**Kick-off: autonomous forklift stacker AGV**

Our dealers' customers, mostly factories and mid-size warehouses, move pallets between the line and low racking on every shift and can't find drivers. We will build a driverless pallet stacker that dealers can commission and repair with ordinary tools and stock spares. Expect 120 a year. It is a middle-priced product: cost counts, but after safety and uptime.

**Load**
- 1,400 kg at a 600 mm load centre up to 2,500 mm; 800 kg up to 3,500 mm.
- EUR pallets 1,200 x 800 (EN 13698-1), taken from the 800 mm end, from the floor and from racking.

**Room, when driving itself**
- Length with forks 2,450 mm, width 950 mm over everything.
- Doorways 2,800 mm high; roof beams at 4,600 mm over the racking.
- Turning radius 2,000 mm.
- Truck mass 1,300 kg, for mezzanine floors and goods lifts.

**Duty**
- 1.3 m/s empty; at least 0.1 m/s lifting the full load.
- 24 V, to suit the dealers' chargers. Eight hours between charges, with six full loads an hour to 2,500 mm and 600 m driven. One person must be able to exchange the battery without tools.
- Dry indoor floors, 5 to 40 °C, slopes to 2 %, hollows to 10 mm.

**Safety and use**
- ISO 3691-4, among people on foot.
- A person on foot must be able to drive it by hand when the automatic system is off.

**Making it**
We have a general fabrication and machine shop with coating and final assembly. The usual subcontractors are within reach for castings, forgings, extrusions, plastics, gears, heat treatment, plating and electronics.

**Design reasoning**

**Where the weight goes**

I start with the load, because it decides the kind of truck. A counterbalanced machine has 1,300 mm of body behind the forks. With its front axle 100 mm behind the heel, the pallet pulls with 1,400 x 700 kg·mm. At the permitted 1,300 kg, the truck's centre of gravity must lie 754 mm behind that axle just to balance. With a margin of 1.4 it lands almost at the tail, so that layout is out. Legs outside the pallet leave 75 mm a side within 950 mm, for leg, wheel and clearance together. That is too little.

So the legs go under the forks. A EUR pallet entered from its 800 mm end has no boards across the way. The load wheels' pivot is 705 mm in front of the heel, so the load centre falls 105 mm inside the wheelbase of 1,380 mm. The forks are inverted channels that come down over the legs: fork top at 90 mm, leg top at 80 mm, 4 mm of air between leg and fork rib on each side.

Each leg takes about 8.2 kN at its wheels. At the end of the root radius that makes 8.2 kN x 0.77 m = 6.3 kNm, or 88 MPa in a section of 120 x 60. I flame-cut both legs and the cross beam as one piece of S355, so no weld lies at the roots.

**Getting to 3,500 under a 2,800 door**

A single mast section would stand taller than the door. Three sections would close lower than anyone asks and add a third set of rollers and play. Two sections do it. The inner mast rises 1,705 mm, and chains over its sheaves double that at the forks.

The cylinders therefore carry the payload and the carriage (about 150 kg) twice, plus about 200 kg of inner mast: 3,300 kg, or 32.4 kN. One central cylinder would stand where I want the carriage cable and the height encoder's wire, so I put one outside each upright. Two bores of 40 mm hold the load at 129 bar. With 11 % of the pressure lost to friction they lift at 145; the pump stops at 160 and the relief valve opens at 175. At 180 bar the 5 mm barrel wall sees 82 MPa. The 35 mm rod buckles at about 46 kN over its 1,815 mm, against 22 kN at the relief valve.

The payload hangs 728 mm in front of the chains, and the carriage rollers stand 415 mm apart, so each roller takes 13.7 x 728 / 415 / 2 = 12 kN. I buy combined rollers made for rolled mast profile. At the fork heel, 6.9 kN x 0.6 m = 4.1 kNm gives about 125 MPa in the combined section of top, walls, ribs and strips. The ribs run on through the apron and turn up behind it.

**One wheel that drives and steers**

Two driven wheels steered by their speed difference would drag the load wheels sideways, and the legs have no room for swivelling ones. One central wheel that turns ±90° lets the truck pivot about its load wheels. The tail then sweeps 1,750 mm.

Laden, 2 % rolling resistance and a 2 % slope ask for 1.0 kN, or 115 Nm at the 230 mm wheel. A 5 Nm motor through 17:96 spur and 9:49 bevel gears gives 145 Nm after losses. The 16 Nm brake gives 4.3 kN at the tread, more than the tyre can be relied on to grip. Turning the wheel on the spot takes roughly 0.6 x 6.6 kN x 19 mm = 75 Nm. The steering gearmotor gives 43 Nm x 5, about 200 Nm after losses.

The drive hangs rigidly from a slewing bearing, with a sprung castor on each side. In a 10 mm hollow each castor takes 70 N/mm x 10 = 0.7 kN more, so the drive wheel keeps 4.1 of its estimated 5.5 kN. If the truck leans, it lands on a levelling foot 13 mm above the floor.

**Energy, and a battery that rolls out**

A full lift to 2,500 mm takes 21 s at about 4.1 kW, or 24 Wh. Six of these, 600 m of driving and 150 W of electronics come to some 410 Wh an hour, 3.3 kWh a shift. A 24 V, 210 Ah lithium iron phosphate battery holds 5.0 kWh, of which I use 4.0 before lifting is barred. It weighs 150 kg. Lifting it out from above needs a crane, so it rolls out through the side on four conveyor rollers. A drawer connector parts by itself and a finger lifts the latch.

**Seeing, and being driven by hand**

The navigation scanner stands at the mast top, above people and floor stock. Two safety scanners and a contact edge guard the tail, which leads in normal travel. A third scanner at the fork tips would have to fit within 55 mm of fork height, so I leave it out and hold the truck to 0.3 m/s forks first. People there would go unseen, so a safety scanner on the mast must look down ahead of the forks. Where a load or the raised forks block its view, or the pallet to be fetched would trip it, it is muted, and the truck may go forks first only in marked-off transfer zones, at 0.3 m/s. For manual driving there is a tiller. It steers by wire, so no linkage has to reach the drive.

**Making 120 a year**

Chassis, mast and carriage are laser- or flame-cut plate, sawn bar and rolled profile, welded and powder coated. The bearing's seat in the deck is cut after welding. The bevel case is sand-cast iron, since one pattern serves this volume. Hood and lid are vacuum-formed ABS and the tiller head is laser-sintered PA12, as injection tools would not pay. Motors, bevel set, bearings, wheels, chains, pump unit, controllers and sensors are bought.

**Cables, assembly and service**

Two hoses run under the battery to the cylinders. Main cables of 50 mm² carry 275 A. The traction leads rise on the steering axis and twist in a free arch. The carriage cable runs over a pulley between the sheaves, and a sprung sleeve keeps it taut.

The chassis comes first, then the gearbox from below and its motor from above. The mast is assembled whole, then bolted and dowelled on. Power pack, electronics, covers and tiller follow. With the bumper off and the wheel turned 90°, a socket reaches its nuts through the rear skirt.

**Check**

- Load chart: lifting force met by calculation, 145 bar against the pump's stop at 160; the rollers' 12 kN has to be compared with their maker's rating, then mast and rollers tested with a proof load.
- Pallet: met, 90 mm lowered into a 100 mm opening, and 560 mm over the forks between outer blocks 600 mm apart. In racking the legs and their wheels need a little over 85 mm of free height above the floor, or a pallet there that they can enter.
- Length 2,190, width 850 over the side lamps: met.
- Height 2,533 at the beacon with the mast down, 4,115 over the bolt heads fully raised: met. Forks at 3,500 leave 1,100 mm for pallet and load under the roof beams.
- Turning radius 1,750: met.
- Mass: estimated at 1,150 kg; to be weighed.
- Speed: 1.3 m/s met with the tail leading, from 650° a second at the 230 mm wheel; **missed** forks first, at 0.3 m/s, until the mast scanner permits 1.3 with empty forks.
- Lifting: met, 2 x 58 = 116 mm/s.
- Supply: 24 V, met. Shift: 3.3 of 4.0 kWh; to be tested. Battery exchange without tools: met, with a trolley at 170 mm; whether one person can push the 150 kg home into the connector has to be tried.
- Hollows: met at the drive wheel, with 3 mm left under the levelling feet, and met where both wheels of a leg sink 10 mm. A leg end that reached down to 10 mm would then touch the floor, so it lies level with the leg's underside, at 80 - 60 = 20 mm, which leaves 10.
- Slope: drive torque met; stability **missed**. I estimate that with the load raised the truck begins to lean on a castor at just under 5 % of side slope, and tips at about 5 % if the load sits 100 mm off centre. It therefore creeps with raised forks. One leg in a hollow (10 / 380 = 2.6 %) on a 2 % slope already makes 4.6 %, so the levelling feet must move outward within the 950 mm; their place and gap have to be worked out.
- Temperature: to be tested. ISO 3691-4: **missed** forks first, where people go unseen until the mast scanner has its place; the rest to be tested. Manual driving: met, by the tiller, with the selector barring the computer's orders.
- Cost: not costed; bought parts and shop hours at 120 a year have to be priced before release.
- Dealers' work: not shown. Bearings, seals and wheels are bought, but the motor's pinion is pressed in and the bevel set shimmed. I still have to list the stock spares and try commissioning and repairs with ordinary tools.

Two more weak spots stay open. Castors and levelling feet must be reset as the drive tyre wears: 3 mm off its radius uses up the feet's room in a hollow, so their new gap must allow for wear. The fork heel welds need a fatigue calculation, then a fatigue test.

The model below has neither the mast scanner nor the new place of the levelling feet yet. Next, and both before release:

1. Place the levelling feet and tilt-test the truck with its load raised.
2. Place the mast scanner, and check that it sees far enough past the fork tips to stop the truck from 1.3 m/s.

design.py (build123d, millimetres) builds the pieces and their assembly, and ends with product, the parts list, where each made piece names the folder of its shop programs. Its other words: bodies: what moves as one, the first standing still; joins: how the copies of a body hold; joints: a tree, each at 0 in the pose drawn; stops: copies that meet at the end of a range; loops: pins that close a linkage; couples: gears, screws, belts and cables; rolls: how it runs on the floor; springs: their two ends; cables: drawn only; order: each copy with the way it comes from, and how far; show: about six seconds of the product at work; along: threaded on before the wire is fixed; carries: the load of its use; yearly: how many are made in a year; spec: the ratings, loads, sizes and flows of such a product; drives: what moves each axis; tools: tool points with their payload; tolerances: datums, sizes and fits that matter, by piece. Part 1 of 7:

FILE: design.py
"""Driverless pallet stacker: two-stage mast, 1,400 kg to 2,500 mm and 800 kg to 3,500 mm, one driven and steered wheel."""

from functools import cache
from math import acos, atan2, cos, degrees, hypot, pi, radians, sin, tan

from build123d import *

# Datum of the truck and of the plates of its weldments: x = 0 at the fork heel, y = 0 in the middle, z = 0 on the floor.

UP, DOWN, REAR = (0, 0, 1), (0, 0, -1), (1, 0, 0)
FRONT, FAR, NEAR = (-1, 0, 0), (0, 1, 0), (0, -1, 0)
SIDES = (-1, 1)
PITCH = {3: 0.5, 4: 0.7, 5: 0.8, 6: 1, 8: 1.25, 10: 1.5, 12: 1.75, 16: 2, 20: 2.5}
COUNTERBORE = {8: 15, 10: 18}
CLEAR = {3: 3.4, 4: 4.5, 5: 5.5, 6: 6.6, 8: 9, 10: 11, 12: 13.5, 16: 17.5}


def spot(x, y, z, way=UP):
    """A place whose z axis points out of the work."""
    return Location(Plane((x, y, z), z_dir=way))


def circle_of(diameter, count, z, start=0, way=UP):
    return [spot(diameter / 2 * cos(a := radians(start + k * 360 / count)), diameter / 2 * sin(a), z, way) for k in range(count)]


# Chassis
HALF, PLATE_T = 400, 8
INSIDE = HALF - PLATE_T
BEAM_X, BEAM_CORNER, LEG_Z, LEG_H = 85, (107, 340), 20, 60
BEAM_TOP = LEG_Z + LEG_H
TRACK, LEG_W = 190, 120
LEG_ROOT_R, LEG_END = 20, -600
CHEEK_T, CHEEK_END, CHEEK_EYE_D = 12, -804, 22
NOSE_L, NOSE_H = 30, 50
FRONT_WALL_X, FRONT_WALL_T, FRONT_WALL_TOP = 215, 10, 750
WELL_X, REAR_WALL_X, FLOOR_Z = FRONT_WALL_X + FRONT_WALL_T, 520, 168
BAY_X = REAR_WALL_X + PLATE_T
SILL_Z, SKIRT_Z, SKIRT_X, TAIL_X = (40, 105), (128, 295), 670, 912
TAIL = [(745, HALF, 120), (TAIL_X, 150, 300)]
SILL_WAIST = [(WELL_X, 58), (430, 58, 300), (560, SILL_Z[0])]  # the sill is shallower under the battery, and sweeps down toward the tail
PANEL_X, WINDOW_X, WINDOW_TOP = 178, 235, 715
PANEL_BLEND = [(SKIRT_X, SKIRT_Z[1]), (SKIRT_X + 28, SKIRT_Z[1]), (SKIRT_X + 28, SKIRT_Z[1] + 2), (SKIRT_X, SKIRT_Z[1] + 8, 30)]  # its rear edge runs out on the skirt
PANEL = [(PANEL_X, SKIRT_Z[0]), (SKIRT_X, SKIRT_Z[0]), *PANEL_BLEND, (657, 640, 600), (632, 822, 95), (490, 835, 150), (PANEL_X, 760, 15)]
WALL_CROWN = [(INSIDE, 820), (330, 848), (250, 864), (100, 869.6)]
# The battery rolls in from the near side on a roller bed, between guides with ramps, up to two buffers
WELL_MIDDLE, RAIL, RAIL_Z, RAIL_RAMP = (WELL_X + REAR_WALL_X) / 2, (14, 10), (320, 500), 15
# The welded walls stand within 2 of their places: the front guides are shimmed to 2 of play on the battery, and the axles float in the rear wall
GUIDE, GUIDE_SHIM, GUIDE_RAMP, GUIDE_PITCH = (10, 770, 30), (CLEAR[8], 24, 4), 30, 270
GUIDE_SCREWS = [spot(GUIDE[0] / 2, k * GUIDE_PITCH, 0, REAR) for k in (-1, 0, 1)]
GUIDES = [Pos(WELL_X + GUIDE_SHIM[2] + GUIDE[0] / 2, 0, z) for z in RAIL_Z]
GUIDE_SEATS = [guide * p * Pos(0, 0, -GUIDE[0] - GUIDE_SHIM[2]) for guide in GUIDES for p in GUIDE_SCREWS]
BED_D, BED_L, BED_PITCH, BED_TOP = 32, 265, 230, FLOOR_Z + 2
BED_FLOAT, BED_PIN = 4, (8, 16)
BED_AXLE_L = REAR_WALL_X - WELL_X - BED_FLOAT
BED = [spot(WELL_X + BED_AXLE_L / 2, (k - 1.5) * BED_PITCH, BED_TOP - BED_D / 2, REAR) for k in range(4)]
BED_SCREWS = [spot(FRONT_WALL_X, p.position.Y, p.position.Z, FRONT) for p in BED]
BED_AXLE_ENDS = [spot(0, 0, s * BED_AXLE_L / 2, (0, 0, s)) for s in SIDES]
BED_PINS = [p * BED_AXLE_ENDS[1] for p in BED]
BUFFERS, BUFFER_D = [spot(WELL_MIDDLE + k * 90, INSIDE, 420, NEAR) for k in SIDES], 30
# A pawl drops behind a lug on the battery; a finger on its tail, in the near window, lifts it
LATCH = Location(Plane((REAR_WALL_X, -335, 682), x_dir=FAR, z_dir=REAR))
LATCH_T, LATCH_LIFT, LATCH_NOSE, LATCH_BITE, LATCH_STOP_R = 6, 10, (140, -36), 14, 35
LATCH_SCREWS, LATCH_PIN = [LATCH * spot(u, 0, 0, DOWN) for u in (0, -LATCH_STOP_R)], (8, 8)
# Ways for hoses under the battery
DUCT_Y, DUCT_Z, DUCT_D, WIDE_DUCT_D = 362, 122, 36, 44
SMALL_DUCT_D, HOSE_Y, HOSE_X = 20, -150, 564
LEAD_HOLE, LOOM_HOLE = (30, 770), (-40, 800)  # ways for cables over the battery
FRONT_WAYS = [spot(WELL_X, y, DUCT_Z, REAR) for y in (-DUCT_Y, 0, DUCT_Y)]
REAR_WAYS = [spot(BAY_X, y, z, REAR) for y, z in ((HOSE_Y, DUCT_Z), (-HOSE_Y, DUCT_Z), LEAD_HOLE, LOOM_HOLE)]
SCANNER_WAY_Y, NUT_WAY_D, WAY_Z, OIL_WAY = 286, 44, 165, (46, 24)
SWING_WINDOW = (50, 70, FLOOR_Z - PLATE_T)  # the gearbox's cover swings into the rear bulkhead: half width, low and high edge
SHELF_EDGE = [(SKIRT_X, INSIDE), (SKIRT_X, 384), (757, 290), (790, 190), (800, 100)]

# Load wheels and castors
ROCKER_X, LOAD_WHEEL_D, LOAD_WHEEL_W, TANDEM = -705, 85, 70, 53
ROCKER_Z, ROCKER_PIN_D, ROCKER_H = LOAD_WHEEL_D / 2, 16, 38
ROCKER_Y, AXLE_END_D, PIN_RECESS = 39.5, 14, (28, 1)
ROCKER_SWING, ROCKER_STOP = 12, (50, 8, 8)
ROCKER_STOP_Z = ROCKER_Z + (ROCKER_H / 2 + ROCKER_STOP[0] / 2 * sin(radians(ROCKER_SWING))) / cos(radians(ROCKER_SWING)) + ROCKER_STOP[2] / 2
CASTOR_X, CASTOR_Y, CASTOR_H = 645, 275, 185
CASTOR_D, CASTOR_W, CASTOR_TRAIL = 125, 40, 35
CASTOR_PIVOT, CASTOR_GIVE = (-42, -100), 11  # the sprung arm swings so many degrees, 15 mm at the wheel, to its stop
CASTOR_PLATE, CASTOR_PITCH = (140, 110, 10), (105, 80)  # top plate of ISO 22883
CASTOR_BOLTS = [spot(a * CASTOR_PITCH[0] / 2, b * CASTOR_PITCH[1] / 2, -CASTOR_PLATE[2], DOWN) for a in SIDES for b in SIDES]
CASTOR_SHELF_T, CASTOR_SHELF = 15, [(BAY_X, 170), (715, 170, 10), (715, 370), (675, INSIDE), (BAY_X, INSIDE)]
# A truck that leans lands on one of its two stabilisers; they are screwed up as the drive tyre wears
STABILISER_BLOCK, STABILISER_THREAD, STABILISER_PAD, STABILISER_L, STABILISER_GAP = 40, 20, (34, 8), 60, 13
STABILISERS = [Pos(BAY_X + STABILISER_BLOCK / 2, s * (INSIDE - STABILISER_BLOCK / 2), SILL_Z[0]) for s in SIDES]

# Bearings: bore, outside, width
WHEEL_BEARING, SHEAVE_BEARING = (20, 47, 14), (25, 47, 30)
HUB_BEARING, SHAFT_BEARING, PINION_BEARING = (40, 68, 19), (35, 62, 18), (25, 47, 15)

SEAT_PRESS, BALL_PRESS, DOWEL_PRESS = 0.04, 0.015, 0.02  # interference of the outer rings of roller and ball bearings, and of dowels
CONE_PRESS = 0.01  # the inner rings that turn under the drive wheel's load sit on seats ground to k6
LEAD_IN = 0.8

# Drive, about the middle of the wheel
STEER_X, WHEEL_D, WHEEL_W = 675, 230, 75
RIM_D, RIM_WALL, RIM_WEB = 190, 10, (-22, -10)
AXLE_Z, STUD_CIRCLE, HUB_PILOT_D = WHEEL_D / 2, 80, 50
FLANGE_D, FLANGE_END, SEAL_D = 110, 2, 50  # the seal's track is hardened and plunge ground, as DIN 3760 asks
HUB_SEAT_D, SHAFT_SEAT_D = HUB_BEARING[0] + CONE_PRESS, SHAFT_BEARING[0] + CONE_PRESS
WHEEL_STUD = (12, 25, 18)  # DIN 938 M12, tight on its run-out: length in the flange, standing out, and threaded for the nut
SPUR_M, MOTOR_TEETH, SPUR_TEETH, BEVEL_M = 1.25, 17, 96, 3.5
BEVEL_TEETH, CROWN_TEETH, BEVEL_SHIFT, BEVEL_TAPER = 9, 49, 0.4, 0.67
PINION_Y = SPUR_M * (MOTOR_TEETH + SPUR_TEETH) / 2
BOSS_D, BOSS_Y, INNER_BEARING_Y, OUTER_BEARING_Y = 90, 5, 16, 108
SHOULDER_D, COVER_BORE, CROWN_Y, CROWN_BACK = 60, 54, 57, 100
# Splines carry the crown wheel and the spur wheel; the hob runs out in a neck with round corners
SPLINE_M, SPLINE_TEETH, SPLINE_SHIFT, SPLINE_ANGLE, SPLINE_BACKLASH = 1, 38, -0.1, 25, 0.05
SPLINE_D, SPLINE_END, CROWN_BORE = 39.5, 104, 36  # the spline is centred on its flanks, and its tips stand clear
HOB_NECK = (SHAFT_BEARING[0], 38, 55, 2.5)  # diameter, from, to, corner radius
SPUR_SPLINE = (6, 21, 25, 5)  # ISO 14: splines, inner and outer diameter, width
CASE_R, CASE_HALF, CASE_Y, CASE_LOW, CASE_TOP = 103, 84, (41, 105), -96, 130
CHAMBER_D, CHAMBER_Y, PILOT_D, PILOT_DEPTH, PILOT_L = 169, 52, 175, 23, 3
COVER_T, COVER_END, COVER_CIRCLE = 8, 143, 190
LOCK_NUT, SPUR_NUT = (SHAFT_BEARING[0], 52, 8), (20, 32, 6)  # DIN 981: thread, outside, height
OIL_PLUG_R, END_CAP_T = 75, 8
PINION_BEARING_Z, PINION_WAY_D, PINION_WAY_L, PINION_ROOM_D = (91, 118), 42, 60, 36
SPUR_FLOOR, SPUR_TOP, SPUR_ROOM_D = 139, 169, 126.5
SPUR_Z, SPUR_W, NUT_RECESS = 142, 22, (44, 4)
SPUR_HUB_Z, SPUR_NUT_Z = PINION_BEARING_Z[1] + PINION_BEARING[2], SPUR_Z + SPUR_W - NUT_RECESS[1]
SPUR_HALF = CASE_HALF + 2
SPUR_CASE = [(-SPUR_HALF, 150), (-SPUR_HALF, -10, 40), (-68, -76, 20), (68, -76, 20), (SPUR_HALF, -10, 40), (SPUR_HALF, 150)]  # cut back to the turntable's radius
FILLER = spot(SPUR_HALF, PINION_Y, SPUR_Z + 12, REAR)  # the oil stands up to this hole, so that both stages dip in it
BREATHER, BREATHER_L = (21, 78.5), 70  # it stands on a riser over the hub of the spur wheel, where no oil is thrown
SHIM_T, CROWN_HUB_D = 1, 50
TABLE_T, TABLE_R = 20, 118
TABLE_TOP = SPUR_TOP + TABLE_T
# The motor is screwed down from above, and lifts out with its pinion, which passes through the seal
MOTOR_PILOT, MOTOR_SEAL, MOTOR_WAY_D, MOTOR_FLANGE = (50, 8), (28, 40, 7), 32, (172, 10)
MOTOR_SEAL_Z = TABLE_TOP - MOTOR_PILOT[1] - 1 - MOTOR_SEAL[2]
# The pinion's shank is pressed into the motor's shaft, which stands on its other end for that, before the brake goes on
MOTOR_PINION_Z, MOTOR_SHANK, SHANK_PRESS = (SPUR_Z - 1, SPUR_Z + SPUR_W + 2), (16, 28), 0.03
MOTOR_D, MOTOR_L, ROTOR_D, BRAKE_SHAFT_D = 140, 220, 90, 20
BRAKE_D, BRAKE_L, ENCODER_D, ENCODER_L = 116, 50, 44, 30
MOTOR_TOP = TABLE_TOP + MOTOR_L
# The phase studs stand between barriers, on an insulating board beside the brake
TERMINAL_BOARD, TERMINAL_PITCH, TERMINAL_H = (64, 92), 28, 22
PHASE_STUDS = [Pos(k * TERMINAL_PITCH, TERMINAL_BOARD[1] - 12, MOTOR_TOP + TERMINAL_H) for k in (-1, 0, 1)]
# The neck bolts draw the bevel case up to the turntable, through the spur case; with the case screws they stand all round the oil room
NECK_BOLTS = [spot(s * 72, y, TABLE_TOP - 11) for s in SIDES for y in (55, 87)]
CASE_SCREWS = [spot(s * x, y, TABLE_TOP - 9) for s in SIDES for x, y in ((54, 119), (46, 8), (30, -62))]
NECK_THREAD_L, CASE_THREAD_L, COVER_THREAD_L, MOTOR_THREAD_L, DOWEL_D, SLIP = 20, 22, 14, 12, 6, 0.05
FIXTURE_HOLES = [spot(s * x, CASE_Y[1], z, FAR) for s in SIDES for x, z in ((50, 112), (72, 84))]  # they hold the bevel case on the mill
CASE_DOWELS = [spot(s * 74, -10, SPUR_TOP - 8) for s in SIDES]
MOTOR_SCREWS = circle_of(156, 4, TABLE_TOP + MOTOR_FLANGE[1], 45)
BRAKE_SCREWS = circle_of(100, 3, MOTOR_TOP + BRAKE_L, 60)
ENCODER_SCREWS = circle_of(56, 2, MOTOR_TOP + BRAKE_L + 3, 90)
COVER_SCREWS = circle_of(COVER_CIRCLE, 8, CASE_Y[1] + COVER_T, 22.5)
GEARBOX = Pos(STEER_X, 0, AXLE_Z)
AXLE = Location(Plane((0, 0, 0), x_dir=UP, z_dir=FAR))

# Steering
STEER_M, RING_TEETH, STEER_TEETH = 2.5, 100, 20
RING_W, RING_BORE, STEER_RANGE = 16, 175, 90
STEER_Y = -STEER_M * (RING_TEETH + STEER_TEETH) / 2
SLEW_D, SLEW_SPLIT, SLEW_H, SLEW_STEP = 260, 218, 28, 4
RING_Z = AXLE_Z + TABLE_TOP
# The slewing bearing sits in a rim of the ring gear and in a seat of the deck; the motor's pilot is bored in the same set-up as that seat
REGISTER, RING_RIM_D, RING_DOWEL = 3, 228, (8, 24)
RING_SEAT_D = SLEW_SPLIT - 0.3 + SLIP
SLEW_TOP = RING_Z + RING_W + SLEW_H + SLEW_STEP
DECK_Z, DECK_T, DECK_HALF = SLEW_TOP - REGISTER, 20, 215
DECK_END, DECK_BORE, WEB_T = 819.7, 214, 10
DECK_TOP = DECK_Z + DECK_T
DECK_WAYS = [Pos(HOSE_X, HOSE_Y, DECK_TOP), Pos(610, 20 - HOSE_Y, DECK_TOP)]
RING_SCREWS = circle_of(195, 8, TABLE_TOP + RING_W + SLEW_H, 22.5)
RING_DOWELS = circle_of(195, 2, TABLE_TOP - RING_DOWEL[1] / 2)
SLEW_SCREWS = circle_of(240, 8, DECK_TOP - AXLE_Z, 22.5)
# The steering motor comes out upward with its pinion: it is lifted off its pilot and pushed clear of the bearing
STEER_SHAFT_D, STEER_PILOT, STEER_FLANGE, STEER_SHIFT = 22, (75, 3), 80, 9
STEER_BOLT, STEER_PINION_W, STEER_HUB = 32, 17, (36, 19)
STEER_PINION_Z = RING_Z - 1
STEER_SCREWS = [spot(STEER_X + a * STEER_BOLT, STEER_Y + b * STEER_BOLT, DECK_TOP + 8) for a in SIDES for b in SIDES]
POST_D, POST_L, POST_R = 25, 63, 146
POST_ANGLE, SWEEP_R = 146, 147
SECTOR_R, SECTOR_ANGLE = 142, 48.5  # the shoulders of the turntable meet the posts just past the range
POSTS = [(STEER_X + s * POST_R * sin(radians(POST_ANGLE)), POST_R * cos(radians(POST_ANGLE))) for s in SIDES]
# The steering encoder reads the ring gear itself, through a sprung split pinion; it is let down beside the bearing and pushed into mesh
ANGLE_TEETH, ANGLE_H, ANGLE_SHIFT, ANGLE_WAY_D = 16, 45, 13, 48
ANGLE_ENCODER = Pos(STEER_X, STEER_M * (RING_TEETH + ANGLE_TEETH) / 2, DECK_TOP)
ANGLE_SCREWS = [ANGLE_ENCODER * spot(s * 32, 24, 8) for s in SIDES]

# Mast, with the forks at FORK_Z
FORK_LOW, FORK_Z, FORK_HIGH = 90, 290, 3500
RISE, STROKE = (FORK_Z - FORK_LOW) / 2, (FORK_HIGH - FORK_LOW) / 2
CHANNEL_TRACK = 79  # rolled to 0.5 either way; it takes the combined rollers of 77.7 that are sold for mast profile Standard 2
CHANNEL_W, CHANNEL_WALL, ROLLER_GAP = 45, 16, 37
CHANNEL_D, ROLLER_INSET = CHANNEL_TRACK + 2 * CHANNEL_WALL, 55  # a roller's axis stands so far inside the face of the flange that it bears on
OUTER_X, OUTER_Y, OUTER_TOP, HEAD_TOP = 160, 330, 2230, 2350
INNER_X, INNER_Y, INNER_Z, INNER_TOP = 135, OUTER_Y - CHANNEL_WALL - ROLLER_GAP, FORK_LOW + RISE, 2445
INNER_BACK, LIP_W, LIP_Z = INNER_X + ROLLER_INSET, 30, (INNER_Z + 110, INNER_TOP - 10)
TIE_T, TIE_H, TIE_HALF = 15, 80, 300
TIE_Z, INNER_TIE_Z = (920, 1600, 1900), (INNER_Z + 90, 2270)
TIE_BACK = FRONT_WALL_X + TIE_T
TOP_TIE, TOP_TIE_Z = (50, 40), 2130
LUG, LUG_Z, LUG_PITCH = (20, 60, 120), (240, 665), 70
LUG_BOLT_Y, MAST_DOWEL_D = 362, 20
CAP_T, CAP_Y, CAP_BOLT_Y, CAP_BOLT_PITCH = 15, 198, 218, 56
CROSSHEAD_Z, CROSSHEAD_T, CROSSHEAD_X = INNER_TOP + CAP_T, 40, (80, 250)
CHAIN_Y, CHAIN_T, SHEAVE_X, SHEAVE_Z = 160, 15, 183, CROSSHEAD_Z - 70
SHEAVE_R, SHEAVE_D, SHEAVE_W, SHEAVE_GROOVE = 55, 116, 34, 24
HANGER_T, HANGER_GAP, HANGER_R = 12, 40, 28
CIRCLIP, CIRCLIP_Y = (23.9, 31, 1.2), CHAIN_Y + HANGER_GAP / 2 + HANGER_T + 1  # DIN 471, shaft 25: groove, outside, thickness; one outside each outer hanger
PULLEY_W, SENSOR_CABLE_D = 20, 7  # continuous-flex cable, bent at 8 diameters
# Combined rollers of the mast profile: a stub that is welded in, a head that is screwed on it over shims, the ring, and a small roller for side thrust
ROLLER_D, ROLLER_Z, RACE_D, SIDE_PLAY = 77.7, (10, 33), 52, 0.3
STUB_SPIGOT, STUB_COLLAR_D, STUB_JOURNAL, STUB_HOLE = (40, 11.5), 54, (36, 26), 40.2
ROLLER_SCREWS = [spot(s * 12, 0, ROLLER_Z[1]) for s in SIDES]
TOP_ROLLER_Z, FOOT_ROLLER_Z, CARRIAGE_ROLLER_Z = 2315, INNER_Z + 60, (FORK_Z + 55, FORK_Z + 470)
# The carriage's lower rollers bear on the rear flanges and its upper ones on the front flanges, with the forks level
CARRIAGE_ROLLERS = [(INNER_X, CARRIAGE_ROLLER_Z[0]), (INNER_BACK - CHANNEL_D + ROLLER_INSET, CARRIAGE_ROLLER_Z[1])]
PAD, PAD_PITCH, PAD_Z = (24, 30, 50), 26, 2280  # wear pad behind the lip
PAD_X = INNER_BACK + 0.3 + PAD[0] / 2
TRACK_WIPER, WIPER_BOLT_X, WIPER_BOLT_PITCH = (64, 30, 40), 130, 20  # it scrapes the lip's track under the top roller
TRACK_WIPER_X, TRACK_WIPER_Z = INNER_BACK - CHANNEL_WALL - 0.3 - TRACK_WIPER[0] / 2, TOP_ROLLER_Z - 41 - TRACK_WIPER[2] / 2
WIPER_BOLTS = [spot(WIPER_BOLT_X, s * OUTER_Y, TRACK_WIPER_Z + k * WIPER_BOLT_PITCH / 2, (0, s, 0)) for s in SIDES for k in SIDES]
MAST_BOLTS = [spot(WELL_X, s * LUG_BOLT_Y, z + k * LUG_PITCH / 2, REAR) for s in SIDES for z in LUG_Z for k in SIDES]
MAST_DOWELS = [spot(WELL_X, s * LUG_BOLT_Y, z, REAR) for s in SIDES for z in LUG_Z]  # they hold the mast down on the base beam against the moment of the legs
CAP_BOLTS = [spot(INNER_X + k * CAP_BOLT_PITCH / 2, s * CAP_BOLT_Y, CROSSHEAD_Z + CROSSHEAD_T) for s in SIDES for k in SIDES]
# The clear mast guard reaches from the lid to the upper tie, round the control box
GUARD_T, GUARD_HALF, GUARD_Z, GUARD_STEP = 3, 290, (830, 1890), (-104, 1590)
GUARD_FOOT = [(GUARD_HALF, GUARD_Z[0] - 15, 12), (200, GUARD_Z[0] - 3), (100, GUARD_Z[0])]
GUARD_SCREWS = [spot(TIE_BACK + GUARD_T, y, z, REAR) for z, near in ((TIE_Z[0], -200), (TIE_Z[1] - 26, -200), (TIE_Z[2] - 24, -80)) for y in (near, 200)]
GUARD_HOLES = [10.5] * 2 + [13] * 4  # the lower two sleeves locate the sheet, and it grows with warmth past the upper four
TOP_SWITCH_GAP = 2
TOP_SWITCH = spot(INNER_BACK + TIE_T + TOP_SWITCH_GAP, 120, TIE_Z[2] + 10, REAR)
ROLLERS = [Location(Plane((x, s * y, z), x_dir=REAR, z_dir=(0, s * way, 0))) for y, way, axes in (
    (OUTER_Y - CHANNEL_WALL, -1, [(INNER_X, TOP_ROLLER_Z)]), (INNER_Y, 1, [(OUTER_X, FOOT_ROLLER_Z)]),
    (INNER_Y - CHANNEL_WALL - ROLLER_GAP, 1, CARRIAGE_ROLLERS)) for s in SIDES for x, z in axes]
# The chains are taken up at the carriage, by 3 % of their length; a pin in each anchor's tail keeps its nut on
ANCHOR_THREAD, ANCHOR_HEAD, ANCHOR_PIN, TAKE_UP = (-128, 14), 52, (4, 26), 60
ANCHOR_PIN_HOLE = spot(0, ANCHOR_PIN[1] / 2, ANCHOR_THREAD[0] + 8, FAR)
# A sprung sleeve in the top tie keeps the carriage cable taut, and gives as the chains stretch
TENSIONER, TENSION_RANGE, TENSION_SPRING = Pos(SHEAVE_X + SHEAVE_R, 0, TOP_TIE_Z), (-15, 45), (2, 22, 100)  # spring: wire, outside, fitted length
TENSION_D, TENSION_BORE, TENSION_GUIDE_D, TENSION_HEAD, KEEPER = 14, 9, 17, (28, 20), (60, 20, 10)
TENSION_CLIP_Z, TENSION_END = TOP_TIE[1] - TENSION_RANGE[0], spot(0, 0, -TENSION_SPRING[2] - TENSION_HEAD[1], DOWN)

# Lift cylinders
RAM_X, RAM_Y, BARREL_D = 158, 365, 50
BORE_D, ROD_D, GLAND_TOP = 40, 35, 2306
# Inside
GLAND_D, GLAND_FLANGE, GLAND_THREAD_D = 60, 15, 48
GLAND_THREAD_L, GLAND_NOSE_D, GLAND_L = 22, 44, 56
COLLAR_L, COLLAR_SOCKET, PISTON_L, PISTON_STUD = 60, 10, 80, 30  # the long piston also serves as stop tube
BASE_L, BASE_SPIGOT, FINE_PITCH = 40, 8, 1.5
ROD_SEAL, WIPER, PISTON_SEAL = (35, 43, 6), (35, 43, 4), (34, 40, 6)
SEAL_Z, WIPER_Z, O_RING_Z = 24, 48, 6
SEAL_SQUEEZE, NECK_D, NECK_L, PORT_L = 0.6, 24, 34, 20
GUIDE_RING, GUIDE_GAP, GLAND_RING_Z, PISTON_RING_Z = (1.5, 9.7), 0.5, 34, 18  # piston and gland touch through these rings only
SEAL_RAMP, BARREL_REGISTER_D, PISTON_PILOT = (0.9, 25), 49.2, (20, 6)  # the seals are led in over ramps of this height and angle, as ISO 5597 asks
CHROME_T, ROD_UNDERSIZE = 0.02, 0.04  # the plated rod is 35 f7, as its seals and guide ring ask
ROD_GROUND_D = ROD_D - ROD_UNDERSIZE - 2 * CHROME_T
GLAND_Z = GLAND_TOP - GLAND_L
COLLAR_Z = GLAND_TOP - GLAND_FLANGE - COLLAR_L
ROD_Z = GLAND_Z - STROKE + RISE
BASE_Z = ROD_Z - RISE - PISTON_L - BASE_L
BARREL_Z = BASE_Z + BASE_L - BASE_SPIGOT
STAY_T, FOOT_T, STAY_X = 10, 20, 110
STAY_Y, STAY_Z = 397, (730, 1445, 2215)
SHIELD_T, SHIELD_END, SHIELD_Z = 3, PANEL_X - 1, (BEAM_TOP + 1, STAY_Z[0] + STAY_T / 2)
SHIELD_EAR, SHIELD_EAR_PITCH = 20, 200
SHIELD_PITCH, SCREW_TAB = 500, (22, 5)
SHIELD_SCREWS = [spot(STAY_X - SHIELD_T, s * (OUTER_Y + SCREW_TAB[0] / 2), (sum(SHIELD_Z) + k * SHIELD_PITCH) / 2, FRONT) for k in SIDES for s in SIDES]
SHIELD_EAR_SCREWS = [spot(SHIELD_END + SHIELD_EAR / 2, s * (HALF + SHIELD_T), sum(SHIELD_Z) / 2 + k * SHIELD_EAR_PITCH, (0, s, 0))
                     for s in SIDES for k in (-1, 0, 1)]
LAMP_PLATE_T, LAMP_PLATE_W, LAMP_PLATE_Z = 4, 66, (1400, 1620)
SIDE_LAMP_Z, SIDE_LAMP = 1560, (58, 104, 24)

# Carriage and forks; for an open-bottomed EUR pallet (EN 13698-1), 1,200 x 800
FORK_L, FORK_W, FORK_H, FORK_T = 1150, 180, 55, 6
FORK_R, TIP_L, TIP_W, TIP_H = 8, 170, 110, 38
WHEEL_SLOT, FORK_EYE_X, FORK_EYE_D = (175, 90), -570, 45  # the opening clears the load wheels at both stops of their rocker, also when the fork lies on its leg
RIB_T, RIB_H, RIB_END = 20, 40, -970
TONGUE, HEEL_BLOCK_T = FORK_W / 2 - FORK_T - RIB_T, 20  # the fork's top runs on between its ribs, through the apron and under the back plate
RIB_STRIP_T, RIB_STRIP_L, RIB_ROOT_R = RIB_T - FORK_R, 200, 8  # at the heel a strip joins each rib to the top, beside the bend; weld toes ground
RIB_Y = FORK_W / 2 - FORK_T - RIB_T / 2
# The lead of each tip sensor lies in a groove of the inner rib, which the fork's wall shuts, and leaves it inside the apron
RIB_GROOVE, RIB_GROOVE_END, RIB_GROOVE_Z = 6, 34, FORK_Z - FORK_H + RIB_H / 2
RIB_FIXTURE_HOLES = [spot(x, RIB_T / 2, z, FAR) for x, z in ((RIB_END + 20, RIB_GROOVE_Z + 11), (26, FORK_Z + 210))]  # they hold it on the mill
STRIP_T, STRIP_HOLE, STRIP_SCREW_X, STRIP_SCREW_Z = 0.5, 5.5, (-958, -877, -51), (-26, -46)
STRIP_SCREWS = [spot(x, FORK_W / 2 + STRIP_T, z, FAR) for x in STRIP_SCREW_X for z in STRIP_SCREW_Z]
APRON_R, APRON_DEPTH, APRON_TOP = 15, 68, FORK_Z + 240
BACK_X, BACK_T, BACK_HALF, BACK_TOP = 45, 15, 350, FORK_Z + 448
CARRIAGE_T, CARRIAGE_Y, CARRIAGE_END = 20, INNER_Y - CHANNEL_WALL - ROLLER_GAP, 180
CARRIAGE_TOP = INNER_TOP - STROKE + RISE - 25  # clear of the mast caps at full lift, also with the chains set short
BAR, BAR_Z = (50, 30), FORK_Z + 130  # chain bar
CAMERA, CAMERA_Z, JUNCTION_Z, PADDLE_Z = (34, 90, 46), FORK_Z + 308, FORK_Z + 390, FORK_Z + 128
PADDLE_L, PADDLE_W, PADDLE_ANGLE = 130, 90, 20
TIP_SENSOR, TIP_SENSOR_X = (46, 30, 22), -1118
TIP_SCREWS = [spot(TIP_SENSOR_X + k * 13, 0, FORK_Z) for k in SIDES]
CAMERA_SCREWS = [spot(BACK_X + BACK_T, s * 30, CAMERA_Z, REAR) for s in SIDES]
CARRIAGE_WAYS = [spot(BACK_X + BACK_T, 0, APRON_TOP - 50, REAR)]
PADDLE_SCREWS = [spot(-16, s * 20, PADDLE_Z + 16, FRONT) for s in SIDES]
JUNCTION = Location(Plane((BACK_X + BACK_T, 0, JUNCTION_Z), x_dir=FAR, z_dir=REAR))
CABLE_GLANDS = [TENSIONER * TENSION_END, spot(SHEAVE_X - SHEAVE_R, 0, JUNCTION_Z + 40)]  # they grip the carriage cable
WIRE_SCREW = spot(SHEAVE_X - SHEAVE_R, 0, BAR_Z, DOWN)  # for the eye of the encoder's wire
HEIGHT_ENCODER = Location(Plane((SHEAVE_X - SHEAVE_R, 0, BEAM_TOP), x_dir=FAR, z_dir=UP))

# Hood and lid: the inner face in the middle and at the side panels
COVER_WALL, COVER_HALF, COVER_SEAM = 3, 391, 524
COVER_TOP, COVER_FALL, COVER_SECTIONS = 878, 3, 14
COVER_GAP, SLEEVE_D, SLEEVE_FLANGE = 0.3, 10, (17, 1.2)  # steel sleeves take the screws' load
SLEEVE_L = COVER_WALL + 2 * COVER_GAP


def roof(x):
    return COVER_TOP - (x - COVER_SEAM) * tan(radians(COVER_FALL))


HOOD_X, HOOD_LOW, LID_X = COVER_SEAM + 1, SKIRT_Z[1] + 1, COVER_SEAM - 1
HOOD_MIDDLE = [(HOOD_X, roof(HOOD_X)), (775, roof(775), 120), (810, 660, 600), (820, 440, 1500), (820, HOOD_LOW)]
HOOD_EDGE = [(HOOD_X, 829), (630, 821, 95), (654, 640, 600), (662, 440, 1500), (665, HOOD_LOW)]
LID_MIDDLE = [(224, FRONT_WALL_TOP + 0.5), (230, 826, 30), (380, roof(380), 300), (LID_X, roof(LID_X))]
LID_EDGE = [(224, FRONT_WALL_TOP + 0.5), (226, 768, 20), (485, 832, 150), (LID_X, 829)]
BRIDGE_X, BRIDGE_HALF, BRIDGE_T = (COVER_SEAM - 32, COVER_SEAM + 68), 80, 8
COVER_SCREW_Y, COVER_SCREW_X = 65, (COVER_SEAM - 20, COVER_SEAM + 20)
ROOF_NORMAL = (sin(radians(COVER_FALL)), 0, cos(radians(COVER_FALL)))
LID_SCREWS, HOOD_SCREWS = [[spot(x, s * COVER_SCREW_Y, roof(x), ROOF_NORMAL) * Pos(0, 0, SLEEVE_L - COVER_GAP) for s in SIDES] for x in COVER_SCREW_X]
DECK_SCREWS = [spot(DECK_END + SLEEVE_L, s * COVER_SCREW_Y, DECK_Z + DECK_T / 2, REAR) for s in SIDES]
HOOD_STOP = spot(615, 20, roof(615) + COVER_WALL, ROOF_NORMAL)
HOOD_SELECTOR, HOOD_KEY = [Pos(0, s * 45) * HOOD_STOP for s in SIDES]
LOOM_OUTLET, COVER_HOLE, BUTTON_HOLE = (275, 200, 860), 10.5, 22.5  # buttons: 22 mm mounting hole of IEC 60947-5-1

# Bumper
BUMPER_T, BUMPER_X, BUMPER_Z = 3, 612, (130, 211)
BUMPER_TOP_X, EDGE_T, EDGE_H = 725, 18, 36
BUMPER = [(930, HALF + BUMPER_T, 150), (1020, 150, 400)]
TAB, SCANNER_X, SCANNER_Y = (30, 110, 10), 885, 285
SCANNER_D, SCANNER_H, SCAN_Z = 84, 78, 104
BUMPER_SCREWS = [spot(BUMPER_X + 18, s * (HALF + BUMPER_T), z, (0, s, 0)) for s in SIDES for z in (146, 176)]
TAB_SCREWS = [spot(TAIL_X + TAB[0] / 2, s * 35, BUMPER_Z[1]) for s in SIDES]
SCANNER_SCREWS = [spot(SCANNER_X, s * SCANNER_Y + k * 22, BUMPER_Z[1]) for s in SIDES for k in SIDES]

# Tiller, about its swivel axis
TILLER_X, TILLER_TURN, TILLER_DROP = 870, 10, 70
SWIVEL_D, SWIVEL_H, SPINDLE_D = 66, 50, 40
YOKE_Z, YOKE_D, YOKE_BASE_T, YOKE_T = SKIRT_Z[1] + 3, 78, 20, 15
YOKE_GAP, PIVOT_H, PIVOT_D, ARM_LUG_T = 18.5, 30, 16, 6
PIVOT_Z = YOKE_Z + YOKE_BASE_T + PIVOT_H
ARM, ARM_WALL, ARM_CORNER, ARM_Z = 50, 2.5, 5, PIVOT_Z + 75
ARM_RISE, ARM_R, ARM_LEAN, ARM_REACH = 147, 600, 26, 190
ARM_END = (-ARM_R * (1 - cos(radians(ARM_LEAN))) - ARM_REACH * sin(radians(ARM_LEAN)),
           ARM_Z + ARM_RISE + ARM_R * sin(radians(ARM_LEAN)) + ARM_REACH * cos(radians(ARM_LEAN)))
ARM_TIP = Pos(ARM_END[0], 0, ARM_END[1]) * Rot(0, -ARM_LEAN, 0)
SPRING_FOOT, SPRING_HEAD, SPRING_PIN_D = (24, PIVOT_Z - 14), (-10, PIVOT_Z + 195), 8
SPRING_D, SPRING_L, SPRING_ROD_D = 22, 95, 10
SPRING_SPAN = hypot(SPRING_HEAD[0] - SPRING_FOOT[0], SPRING_HEAD[1] - SPRING_FOOT[1])
SPRING = Pos(SPRING_FOOT[0], 0, SPRING_FOOT[1]) * Rot(0, degrees(atan2(SPRING_HEAD[0] - SPRING_FOOT[0], SPRING_HEAD[1] - SPRING_FOOT[1])), 0)
CAM_SWITCH, TOE_X, HEEL_X = (-15, PIVOT_Z - 19), (-16, -7), (13, 23)  # toe and heel of the lugs land on the yoke's base
HEAD_ROWS = [(945, -115, 68, 62), (1000, -141, 74, 74), (1055, -157, 86, 90), (1115, -160, 100, 96), (1160, -152, 96, 92), (1185, -146, 72, 76)]  # z, x, depth, width
FLARE_ROWS = [(956, -121, 30, 56), (990, -146, 26, 124), (1016, -162, 22, 216), (1030, -165, 20, 256)]  # the head spreads out under the grips
GRIP_X, GRIP_Y, GRIP_Z, GRIP_D = -165, (20, 174), (1035, 1159), 25
GRIP_WALL, GRIP_R, GRIP_SCREW_Y = 2, 40, 30
HEAD_WALL, HEAD_SPLIT, HEAD_COVER_Z, HEAD_WINDOW = 3, -183, (1040, 1172), (68, 84)
THROTTLE_Z, THROTTLE, WING_Y = 1104, (30, 67.6, 36), (52, 84)
HEAD_SCREW_GRIP = 4.5
HEAD_SCREWS = [ARM_TIP * spot(0, s * (ARM / 2 + HEAD_SCREW_GRIP), -30, (0, s, 0)) for s in SIDES]
HEAD_COVER_SCREWS = [spot(HEAD_SPLIT - 4, 0, z, FRONT) for z in (1049, 1162)]
INSERT_D, INSERT_L, BELLY_BOSS, BUTTON_BOSS = 5, 5, 12, 10
BELLY_W = 64
GRIP_SCREWS = [spot(HEAD_SPLIT, s * GRIP_SCREW_Y, GRIP_Z[1], FRONT) for s in SIDES]
HEAD_INSERTS = [*GRIP_SCREWS, *[screw * Pos(0, 0, -4) for screw in HEAD_COVER_SCREWS]]
HEAD_BUTTONS = [spot(HEAD_SPLIT - 20, y, 1134, FRONT) for y in (-22, 0, 22)]
BELLY = spot(HEAD_ROWS[-1][1], 0, HEAD_ROWS[-1][0])
SWIVEL_SCREWS = [Pos(TILLER_X, 0, 0) * p for p in circle_of(55, 4, SKIRT_Z[1], 45)]
# The yoke's shank goes through the hollow spindle, with a key, and a nut draws it down; shim rings leave the tiller 0.5 of side play
SHANK_D, SHANK_THREAD_D, SHANK_BORE, SPINDLE_Z = 30, 24, 12, SKIRT_Z[1] - PLATE_T - SWIVEL_H - 1
SHANK_THREAD, YOKE_KEY, TILLER_SHIM = (SPINDLE_Z - 15, SPINDLE_Z + 1), (SHANK_D, 6, 28, SPINDLE_Z + 30), (PIVOT_D + 0.1, 22, 0.5)
TILLER = Pos(TILLER_X, 0, 0) * Rot(0, 0, TILLER_TURN)

# Scanner bracket at the mast top
BRACKET_X, BRACKET_END, BRACKET_Z = FRONT_WALL_X + TOP_TIE[0], 495, (2150, 2305)
BRACKET_HALF, BRACKET_T, BRACKET_CUT = 100, 3, 55
BRACKET_SPACERS, BRACKET_SPACER_D = [Pos(x, 0, 2215) for x in (313, 439)], 12  # rods that tie the bracket's two sides
BRACKET_SCREWS = [p * spot(0, s * BRACKET_HALF, 0, (0, s, 0)) for s in SIDES for p in BRACKET_SPACERS]
NAV_X, NAV_D, NAV_H = 415, 86, 165
HOOP_SPAN, HOOP_H, HOOP_W = 124, 180, 22
HOOP_R, BEACON_D, BEACON_H = 7, 78, 48
SPOT_LAMP, SPOT_D, SPOT_L, SPOT_DIP = (548, BRACKET_Z[1] + 36), 84, 52, 45
BRACKET_WAY, GROMMET_HOLE = spot(NAV_X - 100, 0, BRACKET_Z[1]), 25
NAV_SCREWS = [spot(NAV_X, s * 30, BRACKET_Z[1] - BRACKET_T, DOWN) for s in SIDES]
BEACON, BEACON_SCREWS = Pos(NAV_X, 0, BRACKET_Z[1] + HOOP_H), [spot(s * 25, 0, -BRACKET_T, DOWN) for s in SIDES]
SPOT_SCREWS = [spot(BRACKET_END - 14, s * 32, BRACKET_Z[1] + 3) for s in SIDES]

# Control box
BOX_X, BOX_Y, BOX_Z, BOX_T = (TIE_BACK, 474), (-288, -110), (1595, 1947), 1.5
BOX_CUT, BOX_LOW_CUT, BOX_FOOT_T, BOX_BACK_T, DOOR_T = 46, 20, 10, 3, 2
BOX_SCREWS = [spot(FRONT_WALL_X, y, z, FRONT) for y in (-215, -135) for z in (TIE_Z[1] + 22, TIE_Z[2] - 22)]
DOOR_FACE = BOX_Y[0] - DOOR_T
DOOR_SCREWS = [spot(x, DOOR_FACE, z, NEAR) for x, z in ((287, BOX_Z[0] + 12.5), (437, BOX_Z[0] + 12.5), (450, BOX_Z[1] - 12.5), (300, BOX_Z[1] - 12.5))]
DOOR_EDGE_SCREWS = [spot(BOX_X[0] + BOX_FOOT_T / 2, DOOR_FACE, 1753 + k * 123, NEAR) for k in (-1, 0, 1)]
DOOR_BUTTONS = [spot(388, DOOR_FACE, z, NEAR) for z in (1868, 1786, 1704)]  # sounder, reset, stop
BOX_WAYS = [spot(x, BOX_Y[1], z, FAR) for x, z in ((264, 1628), (264, 1682), (345, 1928))]
ANTENNA = spot(430, BOX_Y[1], 1925, FAR)


def in_box(x, z, y=BOX_Y[1] - BOX_BACK_T):
    return Location(Plane((x, y, z), x_dir=REAR, z_dir=NEAR))


def on_plate(y, z, x=BAY_X + PLATE_T):
    return Location(Plane((x, y, z), x_dir=FAR, z_dir=REAR))


BOX_UNITS = {  # place, width, height, depth
    "Computer": (in_box(375, 1676), 160, 110, 70),
    "Safety controller": (in_box(290, 1788), 80, 100, 105),
    "Motion controller": (in_box(375, 1788), 70, 100, 90),
    "Network switch": (in_box(440, 1788), 40, 100, 80),
    "Wireless client": (in_box(425, 1880), 70, 60, 35),
    "Inertial sensor": (in_box(256, 1870), 28, 44, 22),
}
BOX_UNIT_SCREWS = [place * spot(0, k * (h / 2 - 10), -BOX_BACK_T, DOWN) for place, _, h, _ in BOX_UNITS.values() for k in SIDES]
DISPLAY = (in_box(268, 1749, DOOR_FACE), 52, 198, 6)
DISPLAY_SCREWS = [DISPLAY[0] * spot(0, k * 85, -DOOR_T, DOWN) for k in SIDES]
BOARD, BOARD_L, BOARD_W = in_box(330, 1882), 100, 70
BOARD_T, BOARD_INSET, STANDOFF_L = 1.6, 5, 12
BOARD_ROW, BOARD_SUPPLY, BOARD_CONTROL, BOARD_OUTPUTS = 28, -30, 12, (-28, -14, 0, 14, 28)  # terminals; outputs: side lamps, spot lamp, beacon, sounder
BOARD_HOLES = [(a * (BOARD_L / 2 - BOARD_INSET), b * (BOARD_W / 2 - BOARD_INSET)) for a in SIDES for b in SIDES]

# Motor bay
PLATE_Y, PLATE_Z, EAR = (85, 385), (372, 800), 14
PLATE_SCREWS = [spot(BAY_X + PLATE_T, y, z, REAR) for y in (PLATE_Y[0] + 12, PLATE_Y[1] - 12) for z in (PLATE_Z[0] + 12, PLATE_Z[1] - 12)]
BATTERY_PLUG = (Location(Plane((WELL_MIDDLE, INSIDE, 690), x_dir=REAR, z_dir=NEAR)), 80, 40, 72, 0)
EARED_UNITS = {  # place, width, height, depth, power terminals
    "Traction controller": (on_plate(265, 462), 180, 150, 60, 5),
    "Steering controller": (on_plate(290, 602), 130, 90, 45, 5),
    "Main contactor": (on_plate(150, 610), 60, 80, 60, 2),
    "Safety contactor": (on_plate(300, 694), 60, 80, 60, 2),
    "Main fuse": (on_plate(310, 762), 100, 36, 40, 2),
    "DC converter": (on_plate(155, 715), 110, 70, 40, 4),
    "Branch fuses": (on_plate(178, 777), 100, 40, 22, 6),
    "Charge contactor": (on_plate(124, 480), 42, 70, 45, 2),
    "Precharge relay": (on_plate(124, 414), 42, 40, 30, 2),
    "Safety module": (on_plate(0, 620, BAY_X), 130, 70, 35, 0),
    "Pump fuse": (on_plate(-135, 675, BAY_X), 80, 36, 26, 2),
    "Horn": (on_plate(-130, 740, BAY_X), 70, 70, 36, 0),
    "Distribution box": (on_plate(0, 715, BAY_X), 110, 60, 35, 0),
    "Battery plug": BATTERY_PLUG,
    "Junction box": (JUNCTION, 80, 50, 30, 0),
    "Height encoder": (HEIGHT_ENCODER, 70, 66, 85, 0),
    "Charging contacts": (Location(Plane((605, HALF, 490), x_dir=UP, z_dir=FAR)), 110, 70, 14, 0),
}
EAR_SCREWS = {name: [place * spot(k * (w + EAR) / 2, 0, 5) for k in SIDES] for name, (place, w, *_) in EARED_UNITS.items()}
PLATE_UNITS, WALL_UNITS = list(EARED_UNITS)[:9], list(EARED_UNITS)[9:13]
SOCKET_D, SOCKET_L, SOCKET_ROW = 14, 6, range(-50, 51, 20)
MODULE_SOCKETS = [*[spot(u, v, 35) for v in (12, -14) for u in SOCKET_ROW], *[spot(u, -34, 20, NEAR) for u in SOCKET_ROW]]  # two rows on the safety module's face, one under it
PACK_Y, PACK_Z, MANIFOLD = -296, 545, (152, 150, 60)
TANK_H, PUMP_MOTOR_D, PUMP_MOTOR_L = 335, 125, 195

PACK = Pos(BAY_X + MANIFOLD[0] / 2, PACK_Y, PACK_Z)
# Plus comes to the pump contactor's first stud, and a strap leads from its second into the motor; minus has a stud on the motor's brush end
CONTACTOR_STUDS = [Pos(s * 12, PUMP_MOTOR_D / 2 + 26, MANIFOLD[2] + 142) for s in SIDES]
PUMP_MINUS = Pos(34, PUMP_MOTOR_D / 2 + 6, MANIFOLD[2] + PUMP_MOTOR_L - 20)
# The cylinders take 4.3 l
TANK, TANK_CORNER, TANK_SHIFT = 160, 35, (6, -2)
TANK_NECK, TANK_WALL, PUMP_FLANGE = (120, 24), 3, (132, 10)
PUMP_SCREWS = [Pos(a * 54, b * 54, MANIFOLD[2] + PUMP_FLANGE[1]) for a in SIDES for b in SIDES]
TANK_SCREWS = [spot(0, s * (TANK_NECK[0] / 2 + TANK_WALL), -TANK_NECK[1] / 2 + 3, (0, s, 0)) for s in SIDES]
PACK_BOLTS = [spot(REAR_WALL_X, PACK_Y + k * 41, PACK_Z + MANIFOLD[2] / 2, FRONT) for k in SIDES]
BATTERY, BATTERY_LID, BATTERY_PLACE = (265, 770, 540), 495, Pos(WELL_MIDDLE, 0, BED_TOP)
PLUG_PINS, PLUG_STUDS = [[spot(k * 20, *place) for k in SIDES] for place in ((0, BATTERY_PLUG[3]), (BATTERY_PLUG[2] / 2, 36, FAR))]
SIGNAL_PIN, SIGNAL_SOCKET = spot(0, 0, BATTERY_PLUG[3]), spot(0, BATTERY_PLUG[2] / 2, 58, FAR)  # pilot and BMS; their pins are short, and part first
PRESSURE_SENSOR = spot(MANIFOLD[0] / 2, 0, MANIFOLD[2] / 2, REAR)

SCREWS = {  # standard, thread, length
    "Mast bolt": ("ISO4017", 16, 30), "Rod bolt": ("ISO4017", 16, 65), "Crosshead bolt": ("ISO4017", 12, 55),
    "Pack bolt": ("ISO4017", 10, 25), "Castor bolt": ("ISO4017", 10, 25), "Neck bolt": ("ISO4762", 10, 65), "Case screw": ("ISO4762", 8, 30),
    "Ring screw": ("ISO4762", 8, 55), "Slewing screw": ("ISO4762", 8, 30), "Box screw": ("ISO4762", 8, 25), "Brake screw": ("ISO4762", 6, 60),
    "Cover screw": ("ISO4762", 6, 20), "Motor screw": ("ISO4762", 6, 20), "Steering screw": ("ISO4762", 6, 20), "Pad screw": ("ISO4762", 6, 30),
    "Plate screw": ("ISO4762", 6, 16), "Ear screw": ("ISO4762", 5, 12), "Camera screw": ("ISO4762", 5, 20),
    "Paddle screw": ("ISO4762", 5, 25), "Encoder screw": ("ISO4762", 4, 10), "Lamp screw": ("ISO4762", 4, 10), "Board screw": ("ISO4762", 3, 8),
    "Bumper screw": ("ISO7380", 8, 12), "Hood screw": ("ISO7380", 6, 12), "Scanner screw": ("ISO7380", 5, 10),
    "Head screw": ("ISO7380", 5, 12), "Spot screw": ("ISO7380", 5, 12), "Door screw": ("ISO7380", 5, 8), "Shield screw": ("ISO4017", 5, 8),
    "Beacon screw": ("ISO4762", 5, 12), "Wire screw": ("ISO4762", 5, 12), "Unit screw": ("ISO7380", 4, 8), "Display screw": ("ISO7380", 4, 6),
    "Swivel screw": ("ISO10642", 5, 16), "Tip screw": ("ISO10642", 5, 16), "Head cover screw": ("ISO7380", 4, 10), "Grip screw": ("ISO4762", 4, 12),
    "Roller screw": ("ISO10642", 5, 16), "Wiper bolt": ("ISO4017", 8, 35), "Strip screw": ("ISO7380", 4, 6), "Bracket screw": ("ISO7380", 5, 12),
    "Pin screw": ("ISO4026", 6, 12), "Pinion screw": ("ISO4762", 8, 20), "Bed screw": ("ISO4762", 6, 20), "Guide screw": ("ISO10642", 8, 25),
    "Pump screw": ("ISO4762", 6, 20), "Tank screw": ("ISO7380", 6, 12),
}


# Sketches and features that many pieces share

def side(y=0):
    return Plane.XZ.offset(-y)


def across(x):
    return Plane.YZ.offset(x)


def level(z=0):
    return Plane.XY.offset(z)


def mirrored(half):
    """A line from the near side round the tail to the far side, from its far half."""
    return [(x, -y, *r) for x, y, *r in half] + half[::-1]


def outline(points):
    """A polygon; a third number rounds that corner."""
    with BuildSketch() as sketch:
        Polygon(*[p[:2] for p in points], align=None)
        for x, y, *radius in points:
            if radius and radius[0]:
                fillet(sketch.vertices().sort_by_distance((x, y, 0))[0], radius[0])
    return sketch.sketch


def oblong(u0, u1, v0, v1, radius=0):
    return outline([(u0, v0, radius), (u1, v0, radius), (u1, v1, radius), (u0, v1, radius)])


def disc(diameter, u=0, v=0):
    with BuildSketch() as sketch:
        with Locations((u, v)):
            Circle(diameter / 2)
    return sketch.sketch


def shifted(points, gap):
    """The line that runs at this gap on the left of an open polygon."""
    ways = [(Vector(*b[:2]) - Vector(*a[:2])).normalized() for a, b in zip(points, points[1:])]
    line = []
    for (x, y, *radius), before, after in zip(points, [ways[0], *ways], [*ways, ways[-1]]):
        step = (before + after) * (gap / (1 + before.dot(after)))
        line.append((x - step.Y, y + step.X, *[r - gap * (1 if before.cross(after).Z > 0 else -1) for r in radius]))
    return line


def strip(points, thickness):
    """The section of a bent sheet, on the left of its line."""
    return outline([*points, *shifted(points, thickness)[::-1]])


def path(points):
    with BuildLine() as line:
        FilletPolyline(*[p[:2] for p in points], radius=[p[2] for p in points[1:-1]])
    return line.wire()


def lathe(profile):
    """Revolves (diameter, z) points about z; a third number chamfers that corner."""
    with BuildSketch() as half:
        Polygon(*[(d / 2, z) for d, z, *_ in profile], align=None)
        for d, z, *size in profile:
            if size:
                chamfer(half.vertices().sort_by_distance((d / 2, z, 0))[0], size[0])
    revolve(Plane.XZ * half.sketch, Axis.Z)


def sleeve(bore, outside, z0, z1, edge=()):
    lathe([(bore, z0, *edge), (outside, z0, *edge), (outside, z1, *edge), (bore, z1, *edge)])


def rod(diameter, z0, z1, places=(Location(),), mode=Mode.ADD):
    with Locations(*[place * Pos(0, 0, (z0 + z1) / 2) for place in places]):
        Cylinder(diameter / 2, abs(z1 - z0), mode=mode)


def holes(places, diameter, depth, start=0):
    """Holes from start to start + depth under each place."""
    rod(diameter, -start, -start - depth, places, Mode.SUBTRACT)


def blind(places, diameter, depth, start=0):
    """Drilled holes that end in the drill's point."""
    holes(places, diameter, depth, start)
    point = diameter / 2 / tan(radians(59))
    with Locations(*[place * Pos(0, 0, -start - depth - point / 2) for place in places]):
        Cone(0, diameter / 2, point, mode=Mode.SUBTRACT)


def tapped(places, thread, depth, start=0):
    """Blind threads, drilled three pitches deeper."""
    blind(places, round(thread - PITCH[thread] + 0.01, 1), depth + 3 * PITCH[thread], start)
    holes(places, thread, depth, start)


def countersunk(places, thread, depth):
    holes(places, CLEAR[thread], depth)
    head = 2.24 * thread + 0.2
    with Locations(*[place * Pos(0, 0, -head / 4) for place in places]):
        Cone(0, head / 2, head / 2, mode=Mode.SUBTRACT)


def lead_in(place, diameter):
    with Locations(place * Pos(0, 0, -LEAD_IN / 2)):
        Cone(diameter / 2, diameter / 2 + LEAD_IN, LEAD_IN, mode=Mode.SUBTRACT)


def key_seat(diameter, width, length, z):
    """DIN 6885 A seat on the +x side of a shaft."""
    with BuildSketch() as seat:
        with Locations((0, z)):
            SlotOverall(length, width, rotation=90)
    extrude(across(diameter / 2 - KEYS[width][1]) * seat.sketch, width, mode=Mode.SUBTRACT)


def keyway(diameter, width, z0, z1):
    extrude(level(z0) * oblong(0, keyway_top(diameter, width), -width / 2, width / 2), z1 - z0, mode=Mode.SUBTRACT)


def keyway_top(diameter, width):
    return diameter / 2 + KEYS[width][2]


KEYS = {6: (6, 3.5, 2.8)}  # DIN 6885: height, depth in the shaft, depth in the hub


def gear(module, teeth, backlash, shift=0, pressure_angle=20):
    """Involute teeth, one of them on +x."""
    angle, pitch_r = radians(pressure_angle), module * teeth / 2
    base, root, tip = pitch_r * cos(angle), pitch_r - (1.25 - shift) * module, pitch_r + (1 + shift) * module
    start = max(base, root)

    def flank(r, tooth, way):
        roll = acos(min(base / r, 1))
        half = (module * (pi / 2 + 2 * shift * tan(angle)) - backlash) / (2 * pitch_r) + tan(angle) - angle - tan(roll) + roll
        return Vector(r, 0).rotate(Axis.Z, degrees(2 * pi * tooth / teeth + way * half))

    edges = []
    for tooth in range(teeth):
        for way in SIDES:
            edges.append(Edge.make_three_point_arc(*[flank(r, tooth, way) for r in (start, (start + tip) / 2, tip)]))
            if root < start:
                edges.append(Edge.make_line(flank(root, tooth, way), flank(start, tooth, way)))
        edges += [Edge.make_line(flank(tip, tooth, -1), flank(tip, tooth, 1)), Edge.make_line(flank(root, tooth, 1), flank(root, tooth + 1, -1))]
    with BuildSketch() as sketch:
        add(Face(Wire.combine(edges)[0]))
    return sketch.sketch


# Chassis: one MAG weldment

@cache
def make_base_beam():
    (corner_x, corner_y), outer, inner = BEAM_CORNER, TRACK + LEG_W / 2, TRACK - LEG_W / 2
    leg = [(BEAM_X, outer, LEG_ROOT_R), (LEG_END, outer), (LEG_END, inner), (BEAM_X, inner, LEG_ROOT_R)]
    with BuildPart() as beam:  # the two legs are one piece with it, so that no weld lies at their roots
        extrude(level(LEG_Z) * outline(mirrored([(WELL_X, HALF), (corner_x, HALF, 10), (BEAM_X, corner_y, 20), *leg])), LEG_H)
        tapped(EAR_SCREWS["Height encoder"], 5, 10, 5)
    return beam.part
